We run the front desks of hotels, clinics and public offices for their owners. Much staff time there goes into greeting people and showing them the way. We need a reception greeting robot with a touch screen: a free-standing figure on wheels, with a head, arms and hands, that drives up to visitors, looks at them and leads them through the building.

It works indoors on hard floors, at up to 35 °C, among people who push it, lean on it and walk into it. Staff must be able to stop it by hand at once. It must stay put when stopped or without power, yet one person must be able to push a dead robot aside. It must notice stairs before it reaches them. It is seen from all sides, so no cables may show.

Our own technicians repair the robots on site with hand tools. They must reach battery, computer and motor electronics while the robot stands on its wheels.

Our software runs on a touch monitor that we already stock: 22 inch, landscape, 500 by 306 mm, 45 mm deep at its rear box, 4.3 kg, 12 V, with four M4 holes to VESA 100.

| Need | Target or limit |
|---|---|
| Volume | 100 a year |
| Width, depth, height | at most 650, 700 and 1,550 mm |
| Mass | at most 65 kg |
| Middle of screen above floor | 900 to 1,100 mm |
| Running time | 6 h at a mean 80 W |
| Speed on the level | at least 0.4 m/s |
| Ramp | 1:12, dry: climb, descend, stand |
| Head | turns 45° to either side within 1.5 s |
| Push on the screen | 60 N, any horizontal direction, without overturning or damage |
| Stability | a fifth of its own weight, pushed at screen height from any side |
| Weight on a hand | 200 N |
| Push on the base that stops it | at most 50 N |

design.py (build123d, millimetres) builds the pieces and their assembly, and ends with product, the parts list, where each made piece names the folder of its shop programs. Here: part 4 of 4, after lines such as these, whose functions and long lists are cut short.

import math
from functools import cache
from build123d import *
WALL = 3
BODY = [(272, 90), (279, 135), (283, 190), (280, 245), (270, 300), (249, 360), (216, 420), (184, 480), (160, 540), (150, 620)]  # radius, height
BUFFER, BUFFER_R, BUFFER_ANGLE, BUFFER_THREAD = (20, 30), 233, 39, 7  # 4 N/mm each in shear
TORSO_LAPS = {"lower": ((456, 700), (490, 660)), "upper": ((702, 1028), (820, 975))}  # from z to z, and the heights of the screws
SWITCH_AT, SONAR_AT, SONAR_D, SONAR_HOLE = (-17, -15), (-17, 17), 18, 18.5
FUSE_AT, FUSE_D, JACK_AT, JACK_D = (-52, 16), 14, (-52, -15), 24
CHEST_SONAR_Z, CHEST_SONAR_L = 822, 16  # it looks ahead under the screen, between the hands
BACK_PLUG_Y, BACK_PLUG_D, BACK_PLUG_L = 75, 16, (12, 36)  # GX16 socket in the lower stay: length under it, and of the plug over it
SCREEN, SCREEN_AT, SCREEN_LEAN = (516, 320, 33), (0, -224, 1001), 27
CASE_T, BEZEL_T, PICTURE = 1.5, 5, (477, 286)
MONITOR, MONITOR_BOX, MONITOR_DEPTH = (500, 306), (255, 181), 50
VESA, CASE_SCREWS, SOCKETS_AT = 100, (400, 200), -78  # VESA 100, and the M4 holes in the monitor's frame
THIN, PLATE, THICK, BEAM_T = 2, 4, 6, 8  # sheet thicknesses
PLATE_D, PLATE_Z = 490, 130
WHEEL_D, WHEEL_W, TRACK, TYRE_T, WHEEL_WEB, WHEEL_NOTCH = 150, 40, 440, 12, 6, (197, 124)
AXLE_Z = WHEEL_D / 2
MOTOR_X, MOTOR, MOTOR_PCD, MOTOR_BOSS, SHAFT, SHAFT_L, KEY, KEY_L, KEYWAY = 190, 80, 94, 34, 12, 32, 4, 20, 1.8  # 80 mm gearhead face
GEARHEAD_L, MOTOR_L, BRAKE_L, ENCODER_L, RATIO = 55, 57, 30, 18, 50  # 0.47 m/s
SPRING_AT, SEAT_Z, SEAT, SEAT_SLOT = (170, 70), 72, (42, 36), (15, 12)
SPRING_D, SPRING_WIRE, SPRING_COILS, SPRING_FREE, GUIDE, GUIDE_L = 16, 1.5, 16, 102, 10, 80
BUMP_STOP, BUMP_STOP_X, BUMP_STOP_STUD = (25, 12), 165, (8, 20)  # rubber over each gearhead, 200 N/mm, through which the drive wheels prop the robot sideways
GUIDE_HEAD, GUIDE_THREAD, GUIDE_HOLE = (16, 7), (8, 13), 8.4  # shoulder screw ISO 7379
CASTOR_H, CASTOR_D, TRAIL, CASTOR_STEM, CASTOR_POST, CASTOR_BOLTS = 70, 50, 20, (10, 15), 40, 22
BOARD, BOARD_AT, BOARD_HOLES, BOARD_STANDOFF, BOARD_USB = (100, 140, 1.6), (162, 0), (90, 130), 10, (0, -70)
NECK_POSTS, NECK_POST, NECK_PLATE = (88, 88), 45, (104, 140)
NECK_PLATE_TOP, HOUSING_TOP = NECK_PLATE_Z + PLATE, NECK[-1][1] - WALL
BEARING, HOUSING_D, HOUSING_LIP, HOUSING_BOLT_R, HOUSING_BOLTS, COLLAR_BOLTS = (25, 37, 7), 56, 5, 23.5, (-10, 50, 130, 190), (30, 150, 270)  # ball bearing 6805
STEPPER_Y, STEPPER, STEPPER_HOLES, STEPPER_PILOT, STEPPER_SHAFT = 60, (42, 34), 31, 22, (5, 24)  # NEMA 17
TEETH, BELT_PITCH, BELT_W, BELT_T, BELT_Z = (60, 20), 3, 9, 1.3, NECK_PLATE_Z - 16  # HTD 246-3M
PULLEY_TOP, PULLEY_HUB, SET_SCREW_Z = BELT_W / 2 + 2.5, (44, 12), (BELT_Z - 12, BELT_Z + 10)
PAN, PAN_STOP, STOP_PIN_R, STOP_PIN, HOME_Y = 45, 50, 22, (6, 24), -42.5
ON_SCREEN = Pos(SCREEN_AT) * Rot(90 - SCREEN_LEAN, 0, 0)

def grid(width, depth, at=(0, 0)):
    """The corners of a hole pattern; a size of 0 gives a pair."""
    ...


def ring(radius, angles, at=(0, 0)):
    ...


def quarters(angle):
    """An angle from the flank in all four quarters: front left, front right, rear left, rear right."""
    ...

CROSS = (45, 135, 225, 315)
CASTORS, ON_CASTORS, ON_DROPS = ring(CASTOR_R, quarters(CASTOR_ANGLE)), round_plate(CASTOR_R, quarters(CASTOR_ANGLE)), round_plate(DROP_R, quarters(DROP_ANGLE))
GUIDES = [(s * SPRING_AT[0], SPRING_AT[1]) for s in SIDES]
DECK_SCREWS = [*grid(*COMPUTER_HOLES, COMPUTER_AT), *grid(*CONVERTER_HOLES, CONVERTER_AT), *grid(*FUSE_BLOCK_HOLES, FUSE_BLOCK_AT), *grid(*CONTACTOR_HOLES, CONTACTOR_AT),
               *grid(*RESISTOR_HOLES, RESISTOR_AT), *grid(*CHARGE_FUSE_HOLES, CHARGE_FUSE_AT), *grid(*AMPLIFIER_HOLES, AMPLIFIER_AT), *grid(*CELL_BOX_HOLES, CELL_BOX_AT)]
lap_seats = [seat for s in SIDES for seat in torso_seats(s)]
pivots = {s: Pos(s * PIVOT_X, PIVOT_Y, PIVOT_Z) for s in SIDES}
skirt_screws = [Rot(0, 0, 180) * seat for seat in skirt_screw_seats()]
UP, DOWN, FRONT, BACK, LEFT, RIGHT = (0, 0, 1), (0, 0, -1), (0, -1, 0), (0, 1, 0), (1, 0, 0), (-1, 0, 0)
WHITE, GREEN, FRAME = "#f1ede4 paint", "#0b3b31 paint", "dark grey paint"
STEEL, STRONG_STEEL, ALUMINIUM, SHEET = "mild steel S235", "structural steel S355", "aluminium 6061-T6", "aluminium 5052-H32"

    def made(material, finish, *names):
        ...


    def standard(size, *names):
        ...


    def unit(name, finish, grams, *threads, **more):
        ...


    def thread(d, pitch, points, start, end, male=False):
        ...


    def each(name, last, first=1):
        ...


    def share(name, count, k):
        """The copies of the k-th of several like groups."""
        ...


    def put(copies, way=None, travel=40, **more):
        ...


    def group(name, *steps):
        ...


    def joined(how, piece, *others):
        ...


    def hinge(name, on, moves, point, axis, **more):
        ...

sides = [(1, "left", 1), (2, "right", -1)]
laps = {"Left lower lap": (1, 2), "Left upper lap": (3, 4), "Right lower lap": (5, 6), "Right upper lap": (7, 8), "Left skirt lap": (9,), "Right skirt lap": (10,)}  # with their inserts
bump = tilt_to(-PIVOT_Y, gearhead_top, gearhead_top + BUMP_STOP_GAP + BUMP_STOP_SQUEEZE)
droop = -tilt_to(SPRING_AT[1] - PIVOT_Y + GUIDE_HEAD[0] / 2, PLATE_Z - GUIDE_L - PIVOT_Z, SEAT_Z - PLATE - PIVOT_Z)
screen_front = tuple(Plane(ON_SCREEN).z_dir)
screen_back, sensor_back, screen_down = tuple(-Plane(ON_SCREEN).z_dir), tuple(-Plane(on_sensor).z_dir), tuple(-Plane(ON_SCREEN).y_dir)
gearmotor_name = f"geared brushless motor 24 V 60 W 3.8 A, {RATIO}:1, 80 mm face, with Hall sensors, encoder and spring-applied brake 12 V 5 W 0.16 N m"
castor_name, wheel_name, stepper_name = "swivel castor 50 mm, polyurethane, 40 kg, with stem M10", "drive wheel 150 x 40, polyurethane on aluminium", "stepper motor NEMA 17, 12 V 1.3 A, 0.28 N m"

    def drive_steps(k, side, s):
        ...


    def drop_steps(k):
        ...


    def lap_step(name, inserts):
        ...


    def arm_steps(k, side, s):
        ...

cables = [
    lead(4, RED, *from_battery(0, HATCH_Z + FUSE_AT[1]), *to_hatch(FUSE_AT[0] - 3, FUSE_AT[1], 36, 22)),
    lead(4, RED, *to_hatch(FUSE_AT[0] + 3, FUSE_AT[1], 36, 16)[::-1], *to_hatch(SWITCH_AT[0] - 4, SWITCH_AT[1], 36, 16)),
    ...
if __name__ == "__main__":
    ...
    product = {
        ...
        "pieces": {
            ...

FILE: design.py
            **made(STEEL, "zinc steel", "Skirt tab", "Arm flange", "Arm bar", "Neck plate", "Motor plate", "Castor post", "Drop bracket", "Nut plate"),
            **made("steel C45", "zinc steel", "Forearm bar"),
            **made("stainless steel 303", "stainless steel", "Pivot pin"),
            **made("spring steel", "blackened steel", "Spring"),
            **made(ALUMINIUM, "aluminium", "Wheel hub", "Deck post", "Bearing housing", "Outer spacer", "Inner spacer", "Pulley spacer", "Spindle"),
            **made(SHEET, "aluminium", "Deck", "Head bracket", "Bumper ring"),
            **made(SHEET, WHITE, "Screen case"),
            **made("FR4", "green plastic", "Controller board"),
            "Gearmotor": unit(gearmotor_name, "#23428c paint", 2400, *thread(6, 1, ring(MOTOR_PCD / 2, CROSS), 0, -14)),
            "Motor shaft": unit(gearmotor_name, "steel", 50, *thread(5, 0.8, [(0, 0)], SHAFT_L, SHAFT_L - 12)),
            "Key": unit("parallel key DIN 6885 A 4 x 4 x 20", "steel", 2.4),
            "Wheel centre": unit(wheel_name, "aluminium", 305),
            "Tyre": unit(wheel_name, "dark grey plastic", 240),
            "Castor plate": unit(castor_name, "zinc steel", 70, *thread(CASTOR_STEM[0], 1.5, [(0, 0)], CASTOR_H, CASTOR_H + CASTOR_STEM[1], male=True)),
            "Castor fork": unit(castor_name, "zinc steel", 85),
            "Castor wheel": unit(castor_name, "dark grey plastic", 45),
            "Pivot bush": unit("flanged polymer plain bearing 10 x 12 x 8.5", "#d9c36a plastic", 0.7, material="acetal (POM)"),
            "Grommet": unit("push-in rubber grommet 22 x 16", "black rubber", 2, material="rubber"),
            "Battery": unit("LiFePO4 battery pack 25.6 V 20 Ah 30 A, with protection board, thermistor and SMBus gauge", "#1f5fb0 plastic", 5600),
            "Motor driver": unit("brushless motor driver 24 V (18 to 32) 8 A, with speed, direction and brake inputs, and encoder and overload outputs", "black paint", 230),
            "Computer": unit("fanless computer 12 V 20 W, with two HDMI outputs, USB and Wi-Fi", "dark grey paint", 1100),
            "Converter": unit("DC converter 24 V (18 to 36) to 12 V 10 A", "aluminium", 300),
            "Fuse block": unit("blade fuse block 32 V 30 A with negative bus; fuses 15 A and 7.5 A", "black plastic", 140),
            "Charge fuse": unit("blade fuse holder 32 V for twin cable, with fuse 7.5 A", "black plastic", 25),
            "Contactor": unit("DC changeover contactor 32 V 30 A, coil 12 V 2 W", "black plastic", 120),
            "Brake resistor": unit("braking resistor 33 ohm 50 W, aluminium case", "aluminium", 50),
            "Battery pad": unit("self-adhesive felt pad 80 x 15 x 3", "black rubber", 0.8, material="felt"),
            "Battery runner": unit("self-adhesive nylon wear strip 20 x 3, 108 long", "white plastic", 7, material="nylon"),
            "Gate screw": unit("knurled thumb screw DIN 464 M4 x 6", "zinc steel", 8, *thread(4, 0.7, [(0, 0)], 0, -6, male=True)),
            "Cell box": unit("battery box 12 V 1.5 Ah with lid, fuse 2 A and four CR123A primary cells", "black plastic", 105),
            "Amplifier": unit("stereo amplifier module 12 V, 2 x 5 W", "aluminium", 90),
            "Drop sensor": unit("infrared distance sensor 5 V, 4 to 30 cm", "black plastic", 4),
            "Ranging module": unit("time-of-flight depth camera with gyro, 100 x 75 degrees, 0.1 to 5 m, USB 5 V 2 W", "black plastic", 30),
            "Sonar": unit("ultrasonic range sensor M18, 5 V, 0.1 to 2 m", "black plastic", 20, *thread(SONAR_D, 1, [(0, 0)], 0, -24, male=True)),
            "Chest sonar": unit("flush ultrasonic range sensor M18, 5 V, 0.15 to 2 m, beam 30 degrees", "black plastic", 8, *thread(SONAR_D, 1, [(0, 0)], 0, -CHEST_SONAR_L, male=True)),
            "Sonar nut": unit("panel nut M18 x 1", "black plastic", 1.5, *thread(SONAR_D, 1, [(0, 0)], 0, 4)),
            "Bump switch": unit("microswitch V3 with spring leaf 40 long, normally closed, opens after 1.5 mm, 12 mm stroke", "black plastic", 7),
            "Buffer": unit("rubber buffer 20 x 30, 45 Shore, with a steel M6 socket at each end", "black rubber", 20,
                           *thread(6, 1, [(0, 0)], 0, -BUFFER_THREAD), *thread(6, 1, [(0, 0)], -BUFFER[1], BUFFER_THREAD - BUFFER[1])),
            "Bump stop": unit("rubber stop 25 x 12, 55 Shore, 600 N, on a steel stud M8 x 20", "black rubber", 20,
                              *thread(BUMP_STOP_STUD[0], 1.25, [(0, 0)], BUMP_STOP[1], BUMP_STOP[1] + BUMP_STOP_STUD[1], male=True), material="rubber"),
            "Charge socket": unit("XLR panel socket, D size, 3 poles, 50 V 15 A", "black plastic", 20),
            "Back socket": unit("keyed panel socket GX16 with plug, 8 poles, 4 A", "chrome", 25, *thread(BACK_PLUG_D, 1, [(0, 0)], 0, -BACK_PLUG_L[0], male=True)),
            "Back socket nut": unit("panel nut M16 x 1", "chrome", 2.5, *thread(BACK_PLUG_D, 1, [(0, 0)], 0, 3)),
            **{name: unit("flanged button head screw ISO 7380-2 M4 x 10", "stainless steel", 1.7, *thread(4, 0.7, [(0, 0)], 0, -10, male=True))
               for name in ("Back screw", "Lap screw", "Skirt screw", "Flank screw", "Lug screw")},
            "Light strip": unit("LED strip 12 V 8 W, orange, 60 a metre, in a silicone sleeve, self-adhesive", "#ff6a1e plastic", 95, material="silicone"),
            "Fan": unit("fan 60 x 15, 12 V 1.5 W", "black plastic", 35),
            "Speaker": unit("loudspeaker 57 mm, 8 ohm 5 W", "black plastic", 85),
            "Stop button": unit("emergency stop button 22 mm, latching, normally closed, 24 V 3 A", "#c8201a plastic", 45, *thread(22, 1, [(0, 0)], 0, -14, male=True)),
            "Release button": unit("flush push button 22 mm, momentary, normally open, 24 V 3 A", "#1f5fb0 plastic", 25, *thread(22, 1, [(0, 0)], 0, -14, male=True)),
            "Main switch": unit("rotary main switch 22 mm, 32 V 25 A", "black plastic", 35, *thread(22, 1, [(0, 0)], 0, -14, male=True)),
            "Panel nut": unit("panel nut M22 x 1", "black plastic", 2, *thread(22, 1, [(0, 0)], 0, 5)),
            "Fuse holder": unit("panel fuse holder 6.3 x 32 with main fuse 20 A", "black plastic", 14, *thread(FUSE_D, 1, [(0, 0)], 0, -12, male=True)),
            "Fuse holder nut": unit("panel nut M14 x 1", "black plastic", 1, *thread(FUSE_D, 1, [(0, 0)], 0, 4)),
            "Monitor": unit("open-frame touch monitor 22 inch, 12 V 25 W, VESA 100", "#2c5964 plastic", 4300, *thread(4, 0.7, grid(VESA, VESA), -MONITOR_DEPTH, 10 - MONITOR_DEPTH),
                            *thread(4, 0.7, grid(*CASE_SCREWS), CASE_T - SCREEN[2], CASE_T - SCREEN[2] + 10)),
            "Face display": unit("LCD module 5 inch, HDMI, 5 V 2 W", "black plastic", 110),
            "Camera": unit("USB camera module 1280 x 720 with two microphones, 5 V 1 W", "black plastic", 4),
            "Stepper": unit(stepper_name, "black paint", 215, *thread(3, 0.5, grid(STEPPER_HOLES, STEPPER_HOLES), 0, 6)),
            "Stepper shaft": unit(stepper_name, "steel", 8),
            # The pulley's supplier bores it and reams the hole for the stop pin to order
            "Head pulley": unit("timing pulley HTD 3M, 60 teeth, bore 25", "aluminium", 103, {"male": False, "d": 6, "pitch": 1, "from": [PULLEY_HUB[0] / 2, 0, SET_SCREW_Z[0] - BELT_Z], "to": [BEARING[0] / 2, 0, SET_SCREW_Z[0] - BELT_Z]}),
            "Stop pin": unit("hardened dowel pin ISO 8734 6 m6 x 24", "steel", 5.3),
            "Motor pulley": unit("timing pulley HTD 3M, 20 teeth, bore 5", "aluminium", 11, {"male": False, "d": 3, "pitch": 0.5, "from": [7, 0, SET_SCREW_Z[1] - BELT_Z], "to": [STEPPER_SHAFT[0] / 2, 0, SET_SCREW_Z[1] - BELT_Z]}),
            "Belt": unit("timing belt HTD 246-3M-9", "black rubber", 6, material="rubber"),
            "Home switch": unit("inductive home switch 12 V, 2.5 mm", "black plastic", 3),
            "Neck post": unit("hexagon spacer M5 x 45, male and female", "zinc steel", 19, *thread(5, 0.8, [(0, 0)], 0, -BEAM_T, male=True), *thread(5, 0.8, [(0, 0)], NECK_POST, NECK_POST - 12)),
            "Guide bolt": unit("shoulder screw ISO 7379 10 x 80, M8", "blackened steel", 64, *thread(GUIDE_THREAD[0], 1.25, [(0, 0)], -GUIDE_L, -GUIDE_L - GUIDE_THREAD[1], male=True)),
            "Axle washer": unit("large washer ISO 7093 M5", "zinc steel", 1.5),
            "Fan guard": unit("wire finger guard 60 mm", "chrome", 9),
            "Chest grommet": unit("push-in rubber grommet 46 x 39", "black rubber", 5, material="rubber"),
            "Neck grommet": unit("push-in rubber grommet 16 x 13", "black rubber", 1, material="rubber"),
            "Ear grommet": unit("rubber grommet 10 x 6, groove 4", "black rubber", 0.5, material="rubber"),
            **standard("BEARING 6805", "Bearing outer ring", "Bearing inner ring"),
            **standard("FOOT 10x3", "Hand pad"),
            **standard("MAGNET 10x3", "Cap magnet"),
            **standard("ISO4762 M3x6", "Drop sensor screw", "Stepper screw"),
            **standard("ISO4762 M3x8", "Board screw"),
            **standard("ISO4762 M3x10", "Spindle screw"),
            **standard("ISO4762 M3x18", "Bump switch screw"),
            **standard("ISO4762 M4x6", "Driver screw", "Drop bracket screw"),
            **standard("ISO4762 M4x8", "Unit screw", "Strap screw", "Motor plate screw"),
            **standard("ISO4762 M4x10", "Block screw", "Monitor screw", "Face screw", "Tab screw"),
            **standard("ISO4762 M5x12", "Axle screw", "Deck screw", "Neck plate screw"),
            **standard("ISO4762 M5x14", "Wheel screw", "Post screw"),
            **standard("ISO4762 M6x12", "Cheek screw"),
            **standard("ISO4762 M6x14", "Arm screw"),
            **standard("ISO4762 M6x16", "Pivot screw"),
            **standard("ISO4762 M8x20", "Foot screw"),
            **standard("ISO7380 M3x10", "Home switch screw", "Neck screw", "Socket screw"),
            **standard("ISO7380 M4x8", "Case screw", "Hatch screw"),
            **standard("ISO7380 M4x10", "Housing screw", "Head screw"),
            **standard("ISO7380 M4x25", "Fan screw"),
            **standard("ISO7380 M6x10", "Buffer screw"),
            **standard("ISO7380 M6x14", "Motor screw"),
            **standard("ISO7380 M8x16", "Castor screw"),
            **standard("TAPPING 2.9x8", "Ranging screw"),
            **standard("TAPPING 2.9x9.5", "Speaker screw"),
            **standard("ISO10511 M3", "Socket nut"),
            **standard("ISO10511 M4", "Fan nut"),
            **standard("ISO7040 M6", "Pivot nut"),
            **standard("ISO7040 M8", "Guide nut", "Foot nut"),
            **standard("ISO4035 M8", "Bump stop nut"),
            **standard("ISO7089 M4", "Motor plate washer"),
            **standard("ISO7089 M6", "Cheek washer"),
            **standard("ISO4026 M6x10", "Head set screw"),
            **standard("ISO4026 M3x5", "Motor set screw"),
            **standard("DIN6799 8", "Pivot clip"),
            **standard("CLINCH M4", "Deck nut", "Hatch nut", "Flank nut", "Head nut"),
            **standard(f"STANDOFF M3x{BOARD_STANDOFF}", "Board standoff"),
            **standard("INSERT M4x8", "Block insert", "Face insert", "Lap insert", "Lug insert"),
        },
        "bodies": {
            "frame": ["Chassis plate-1"],
            **{f"{side} swing arm": [f"{side.title()} swing arm-1", f"Gearmotor-{k}", *share("Motor screw", 4, k), *share("Pivot bush", 2, k)] for k, side, s in sides},
            **{f"{side} wheel": [f"{name}-{k}" for name in ("Motor shaft", "Key", "Wheel hub", "Axle washer", "Axle screw", "Wheel centre", "Tyre")] + share("Wheel screw", 4, k) for k, side, s in sides},
            **{f"castor {part} {k}": [f"Castor {part}-{k}"] for part in ("fork", "wheel") for k in range(1, 5)},
            "head": [f"{name}-1" for name in ("Spindle", "Inner spacer", "Pulley spacer", "Head pulley", "Head set screw", "Stop pin", "Head bracket", "Neck grommet", "Face shell", "Head lap", "Face frame", "Face window", "Face display", "Camera", "Head back")]
            + each("Bearing inner ring", 2) + each("Spindle screw", 4) + each("Head nut", 2) + each("Face insert", 4) + each("Face screw", 4) + each("Head screw", 2) + each("Ear grommet", 2) + each("Ear", 2),
            "stepper rotor": ["Stepper shaft-1", "Motor pulley-1", "Motor set screw-1"],
        },
        "joins": [
            *joined("weld", "Column foot-1", *each("Upright", 2), *each("Gusset", 4)),  # MAG fillet welds, in a jig
            *[join for k in (1, 2) for join in joined("weld", f"Upright-{k}", *share("Gusset", 2, k), *each("Shell stay", 2), f"Cheek pad-{k}", "Shoulder beam-1")],
            *[[f"Arm bar-{k}", f"Arm flange-{k}", "weld"] for k in (1, 2)],  # plug welds from above, which stay under the flange's face
            *[[f"Lead comb-{k}", f"Shell stay-{k}", "glue"] for k in (1, 2)],
            *[join for k in (1, 2) for join in joined("glue", f"Upper arm-{k}", f"Arm flange-{k}", f"Forearm-{k}")],
            *[join for k in (1, 2) for join in joined("glue", f"Hand-{k}", f"Forearm bar-{k}", f"Forearm-{k}")],
            *[join for k in (1, 2) for join in ([f"Cap magnet-{k}", f"Shoulder cap-{k}", "glue"], [f"Cap magnet-{k}", "Shoulder beam-1", "magnet"])],
            *[join for k, side, s in sides for join in joined("press", f"{side.title()} swing arm-1", *share("Pivot bush", 2, k))],
            *joined("glue", "Front skirt-1", "Left skirt lap-1", "Right skirt lap-1", "Front apron-1"),
            *joined("glue", "Rim-1", *each("Rim lug", 4)),
            *joined("glue", "Rear skirt-1", "Rear apron-1"),
            *joined("glue", "Sensor frame-1", "Front apron-1", "Sensor window-1"),
            *joined("glue", "Chest shell-1", "Bib-1", *each("Chest block", 2), *[f"{name}-1" for name in laps if "skirt" not in name]),
            *joined("glue", "Back shell-1", *each("Speaker mount", 2)),
            *joined("glue", "Face frame-1", "Face shell-1", "Face window-1"),
            *joined("glue", "Face shell-1", "Head lap-1"),

            # These stick by double-sided tape, which can be peeled off
            *joined("glue", "Rim-1", "Light strip-1"),
            *joined("glue", "Battery gate-1", "Battery pad-1"),
            *joined("glue", "Battery strap-1", *each("Battery pad", 4, 2)),
            *joined("glue", "Battery tray-1", *each("Battery runner", 2)),
            *joined("glue", "Monitor-1", "Bezel-1", "Screen key-1", "Lead cover-1"),
            *joined("glue", "Screen case-1", *each("Hand pad", 2)),
            *joined("glue", "Face frame-1", "Face display-1", "Camera-1"),
            # Knurled brass inserts are pressed in hot
            *[join for k in (1, 2) for join in joined("press", f"Chest block-{k}", *share("Block insert", 2, k))],
            *[[f"Lap insert-{k}", f"{name}-1", "press"] for name, inserts in laps.items() for k in inserts],
            *joined("press", "Face frame-1", *each("Face insert", 4)),
            *[join for k in range(1, 5) for join in joined("press", f"Rim lug-{k}", *share("Lug insert", 2, k))],
            # Clinched, pressed or pushed in cold
            *joined("press", "Head bracket-1", *each("Head nut", 2)),
            *joined("press", "Deck-1", *each("Deck nut", len(DECK_SCREWS)), *each("Hatch nut", 4), *each("Board standoff", 4)),
            *joined("press", "Bumper ring-1", *each("Flank nut", 4)),
            *joined("press", "Head pulley-1", "Stop pin-1"),
            *joined("press", "Spindle-1", "Neck grommet-1"),
            *[[f"Ear-{k}", f"Ear grommet-{k}", "snap"] for k in (1, 2)],
        ],
        "joints": [
            *[hinge(f"{side} suspension", "frame", f"{side} swing arm", pivots[s].position, LEFT, range=[round(droop, 2), round(bump, 2)]) for k, side, s in sides],
            *[hinge(f"{side} wheel", f"{side} swing arm", f"{side} wheel", (s * TRACK / 2, 0, AXLE_Z), LEFT) for k, side, s in sides],
            *[hinge(f"castor swivel {k}", "frame", f"castor fork {k}", (x, y, CASTOR_H), UP) for k, (x, y) in enumerate(CASTORS, 1)],
            *[hinge(f"castor wheel {k}", f"castor fork {k}", f"castor wheel {k}", (x, y + TRAIL, CASTOR_D / 2), LEFT) for k, (x, y) in enumerate(CASTORS, 1)],
            hinge("head pan", "frame", "head", (0, 0, HOUSING_TOP), UP, range=[-PAN, PAN]),
            hinge("stepper rotor", "frame", "stepper rotor", (0, STEPPER_Y, NECK_PLATE_TOP), UP),
        ],
        "stops": [stop for k, side, s in sides for stop in ({"joint": f"{side} suspension", "at": round(bump, 2), "between": [f"Gearmotor-{k}", f"Bump stop-{k}"]},
                                                            {"joint": f"{side} suspension", "at": round(droop, 2), "between": [f"{side.title()} swing arm-1", f"Guide bolt-{k}"]})],
        "springs": [{"copy": f"Spring-{k}", "from": [f"{side} swing arm", [*GUIDES[k - 1], SEAT_Z]], "to": ["frame", [*GUIDES[k - 1], PLATE_Z]]} for k, side, s in sides],
        "couples": [{"follows": "stepper rotor", "drive": "head pan", "between": ["Motor pulley-1", "Head pulley-1"], "belt": "Belt-1"}],
        "drives": [
            # 0.191 N m at 3000 rpm, through 50:1 at 75 %; the gearhead bears 8 N m, which is also what the brake holds
            *[{"joint": f"{side} wheel", "by": [f"Gearmotor-{k}", f"Motor shaft-{k}"], "rated": 7, "peak": 8, "speed": 3000 * 6 / RATIO, "brake": True} for k, side, s in sides],
            # about 0.2 N m while it turns, through 3:1
            {"joint": "head pan", "by": ["Stepper-1", "Stepper shaft-1"], "rated": 0.5, "peak": 0.6, "speed": 45},
        ],
        "rolls": {"along": list(FRONT), "wheels": [*[[f"{side} wheel", f"Tyre-{k}"] for k, side, s in sides], *[[f"castor wheel {k}", f"Castor wheel-{k}"] for k in range(1, 5)]]},
        "cables": cables,
        "order": [
            put("Chassis plate-1"),
            put(each("Grommet", 2), UP, 15),
            put(each("Deck post", 4), UP), put(each("Post screw", 4), DOWN),
            put(each("Buffer", 4), UP), put(each("Buffer screw", 4), DOWN), put(each("Bump stop", 2), DOWN), put(each("Bump stop nut", 2), UP),
            put(each("Castor post", 4), DOWN), put(each("Castor screw", 8), UP),
            put(each("Pivot bracket", 2), DOWN, 100), put(each("Pivot screw", 8), UP), put(each("Pivot nut", 8), DOWN, 15),
            *[step for k in range(1, 5) for step in drop_steps(k)], put(each("Drop bracket screw", 8), UP),
            put(each("Motor driver", 2), UP), put(each("Driver screw", 4), UP),
            group("strap", put("Battery strap-1"), put("Battery pad-2", DOWN, 10), put("Battery pad-3", RIGHT, 10), put("Battery pad-4", LEFT, 10)),
            put("Battery tray-1", UP), put(each("Battery runner", 2), UP), put("@strap", UP), put(each("Strap screw", 4), UP),
            put(each("Nut plate", 6), UP),
            group("bumper ring", put("Bumper ring-1"), put(each("Flank nut", 2), RIGHT, 10), put(each("Flank nut", 4, 3), LEFT, 10), put(each("Skirt tab", 7), UP), put(each("Tab screw", 7), DOWN)),
            put("@bumper ring", UP, 140), put(each("Buffer screw", 8, 5), UP),
            *[group(f"rim lug {k}", put(f"Rim lug-{k}"), put(share("Lug insert", 2, k), UP, 15)) for k in range(1, 5)],
            group("rim", put("Rim-1"), *[put(f"@rim lug {k}", (*ring(-1, [a])[0], 0), 30) for k, a in enumerate(quarters(BUFFER_ANGLE), 1)], put("Light strip-1", in_place="wound")),
            put("@rim", DOWN, 180), put(each("Lug screw", 8), UP), put(each("Bump switch", 6), DOWN, 100), put(each("Bump switch screw", 12), DOWN),
            put(each("Spring", 2), DOWN, 100),
            *[step for k, side, s in sides for step in (drive_steps(k, side, s), put(f"@{side} drive", DOWN, 170), put(f"Pivot pin-{k}", (-s, 0, 0), 110))],
            put(each("Pivot clip", 4), BACK, 15),
            put(each("Guide bolt", 2), DOWN, 110), put(each("Guide nut", 2), UP),
            *[put([f"Castor {part}-{k}" for part in ("plate", "fork", "wheel")], DOWN, 60) for k in range(1, 5)],
            group("deck", put("Deck-1"), put(each("Deck nut", len(DECK_SCREWS)), DOWN, 10), put(each("Hatch nut", 4), FRONT, 10), put(each("Board standoff", 4), DOWN, 20),
                  put([f"{name}-1" for name in ("Controller board", "Computer", "Converter", "Fuse block", "Contactor", "Brake resistor", "Charge fuse", "Amplifier", "Cell box")], UP),
                  put(each("Board screw", 4), UP), put(each("Unit screw", len(DECK_SCREWS)), UP)),
            put("@deck", UP), put(each("Deck screw", 4), UP),
            group("column", put("Column foot-1"), put(each("Upright", 2), UP), put(each("Gusset", 4), UP), put(each("Shell stay", 2), FRONT, 200), put("Cheek pad-1", LEFT, 20), put("Cheek pad-2", RIGHT, 20),
                  put("Shoulder beam-1", UP)),
            put("@column", UP, 260), put(each("Foot screw", 4), UP, 240), put(each("Foot nut", 4), DOWN), put(each("Lead comb", 2), UP),
            group("head pulley", put("Head pulley-1"), put("Stop pin-1", UP, 20)),
            group("stepper", put("Motor plate-1"), put(["Stepper-1", "Stepper shaft-1"], UP), put(each("Stepper screw", 4), DOWN), put("Motor pulley-1", DOWN), put("Motor set screw-1", LEFT, 20)),
            group("head drive", put("Bearing housing-1"), put(["Bearing outer ring-2", "Bearing inner ring-2"], DOWN, 90), put(["Outer spacer-1", "Inner spacer-1"], DOWN, 90), put(["Bearing outer ring-1", "Bearing inner ring-1"], DOWN),
                  put("Neck plate-1", DOWN), put(each("Housing screw", 4), DOWN), put("Spindle-1", UP, 130), put("@stepper", UP, 110),
                  put("Home switch-1", DOWN), put("Home switch screw-1", DOWN), put("Pulley spacer-1", DOWN, 50), put("@head pulley", DOWN, 50), put("Head set screw-1", LEFT, 20),
                  put("Belt-1", in_place="wound"),  # the endless belt is slipped over the flanges while the motor plate is slid forward
                  put(each("Motor plate washer", 4), UP), put(each("Motor plate screw", 4), UP)),
            put(each("Neck post", 4), UP), put("@head drive", UP, 60), put(each("Neck plate screw", 4), UP),
            *[group(f"chest block {k}", put(f"Chest block-{k}"), put(share("Block insert", 2, k), BACK, 15)) for k in (1, 2)],
            *[lap_step(*lap) for lap in laps.items()],
            group("chest", put("Chest shell-1"), put("Chest grommet-1", FRONT, 15), put("Bib-1", FRONT), put("Chest sonar-1", FRONT), put("Sonar nut-2", BACK),
                  put("@chest block 1", BACK), put("@chest block 2", BACK),
                  *[put(f"@{side} {which} lap", (-s, 0, 0), 30) for k, side, s in sides for which in TORSO_LAPS]),
            put("@chest", FRONT, 300), put(each("Block screw", 4), BACK), put("Back socket-1", UP), put("Back socket nut-1", DOWN, 20),
            group("screen", put("Screen case-1"), put("Screen key-1", Plane(ON_SCREEN).y_dir, 15),
                  put("Monitor-1", screen_front, 70), put(each("Case screw", 4), screen_back), put("Bezel-1", screen_front), put(each("Hand pad", 2), screen_down, 10),
                  put(["Left screen bracket-1", "Right screen bracket-1"], screen_back), put(each("Monitor screw", 4), screen_back)),
            put("@screen", FRONT, 220), put(each("Cheek washer", 2), LEFT, 20), put(each("Cheek screw", 2), LEFT, 50), put(each("Cheek washer", 4, 3), RIGHT, 20), put(each("Cheek screw", 4, 3), RIGHT, 50),
            put("Lead cover-1", Vector(0, -1, -4).normalized(), 80),
            group("back", put("Back shell-1"), put(each("Speaker mount", 2), FRONT), put(each("Speaker", 2), FRONT), put(each("Speaker screw", 8), FRONT),
                  put(["Stop button-1", "Release button-1"], BACK, 60), put(["Panel nut-1", "Panel nut-3"], FRONT, 60)),
            put("@back", BACK, 300), put(each("Back screw", 2), BACK), *[put(f"Lap screw-{k}", seat.z_dir, 20) for k, seat in enumerate(lap_seats, 1)],
            *[step for side in sides for step in arm_steps(*side)], put(each("Arm screw", 8), UP),
            *[step for k, side, s in sides for step in (group(f"{side} cap", put(f"Shoulder cap-{k}"), put(f"Cap magnet-{k}", DOWN, 25)), put(f"@{side} cap", UP))],
            put("Neck-1", UP, 80), put(each("Neck screw", 3), UP),
            group("head bracket", put("Head bracket-1"), put(each("Head nut", 2), FRONT, 10)), put("@head bracket", UP), put(each("Spindle screw", 4), UP), put("Neck grommet-1", UP, 20),
            group("face frame", put("Face frame-1"), put(each("Face insert", 4), BACK, 15), put("Camera-1", BACK), put("Face display-1", BACK)),
            group("face", put("Face shell-1"), put("Head lap-1", BACK, 30), put("@face frame", BACK, 140), put("Face window-1", FRONT)), put("@face", FRONT, 150), put(each("Face screw", 4), BACK),
            put(each("Ear grommet", 2), BACK, 20), put("Head back-1", BACK, 150), put(each("Head screw", 2), BACK), put("Ear-1", LEFT), put("Ear-2", RIGHT),
            group("sensor", put("Sensor frame-1"), put("Ranging module-1", sensor_back), put(each("Ranging screw", 2), sensor_back)),
            group("front skirt", put("Front skirt-1"), put("Front apron-1", BACK, 100), put("@sensor", BACK, 60), put("Sensor window-1", FRONT, 20),
                  *[put(f"@{side} skirt lap", (-s, 0, 0), 30) for k, side, s in sides]),
            put("@front skirt", FRONT, 400), put(each("Flank screw", 2), LEFT), put(each("Flank screw", 4, 3), RIGHT),
            group("hatch", put("Hatch-1"), put("Fan-1", FRONT), put("Fan guard-1", FRONT), put(each("Fan screw", 4), BACK), put(each("Fan nut", 4), FRONT),
                  put(["Main switch-1", "Fuse holder-1", "Charge socket-1", "Sonar-1"], BACK, 60), put(each("Socket screw", 2), BACK, 60),
                  put(["Panel nut-2", "Fuse holder nut-1", "Sonar nut-1", *each("Socket nut", 2)], FRONT, 50)),
            put("@hatch", BACK, 120), put(each("Hatch screw", 4), BACK, 70),
            put("Battery-1", BACK, 220), group("gate", put("Battery gate-1"), put("Battery pad-1", FRONT, 10)), put("@gate", path=[[0, 2, 0], [0, 0, 8], [0, 80, 0]]), put(each("Gate screw", 2), UP, 15),
            group("rear skirt", put("Rear skirt-1"), put("Rear apron-1", FRONT, 100)),
            put("@rear skirt", BACK, 300), *[put(f"Skirt screw-{k}", Plane(seat).z_dir, 20) for k, seat in enumerate(skirt_screws, 1)],
        ],
        "show": [
            {"move": {"roll": 600}, "seconds": 2},
            {"light": True, "seconds": 0.5},
            {"move": {"head pan": PAN}, "seconds": 1},
            {"move": {"head pan": -PAN}, "seconds": 2},
            {"move": {"head pan": 0, "roll": 0}, "seconds": 2},
        ],
        "spec": {
            "size": [2 * (BODY[2][0] + WALL), None, 1400],
            "grams": 50000,
            "volts": 25.6, "watts": 80, "run_hours": 6,
            "mates": [["Monitor-1", "VESA 100"], ["Motor plate-1", "NEMA 17"]],
            "loads": [{"on": "Monitor-1", "newtons": 60, "way": list(BACK), "at": list(SCREEN_AT)}, {"on": "Hand-1", "newtons": 200, "way": list(DOWN)}],
        },
    }
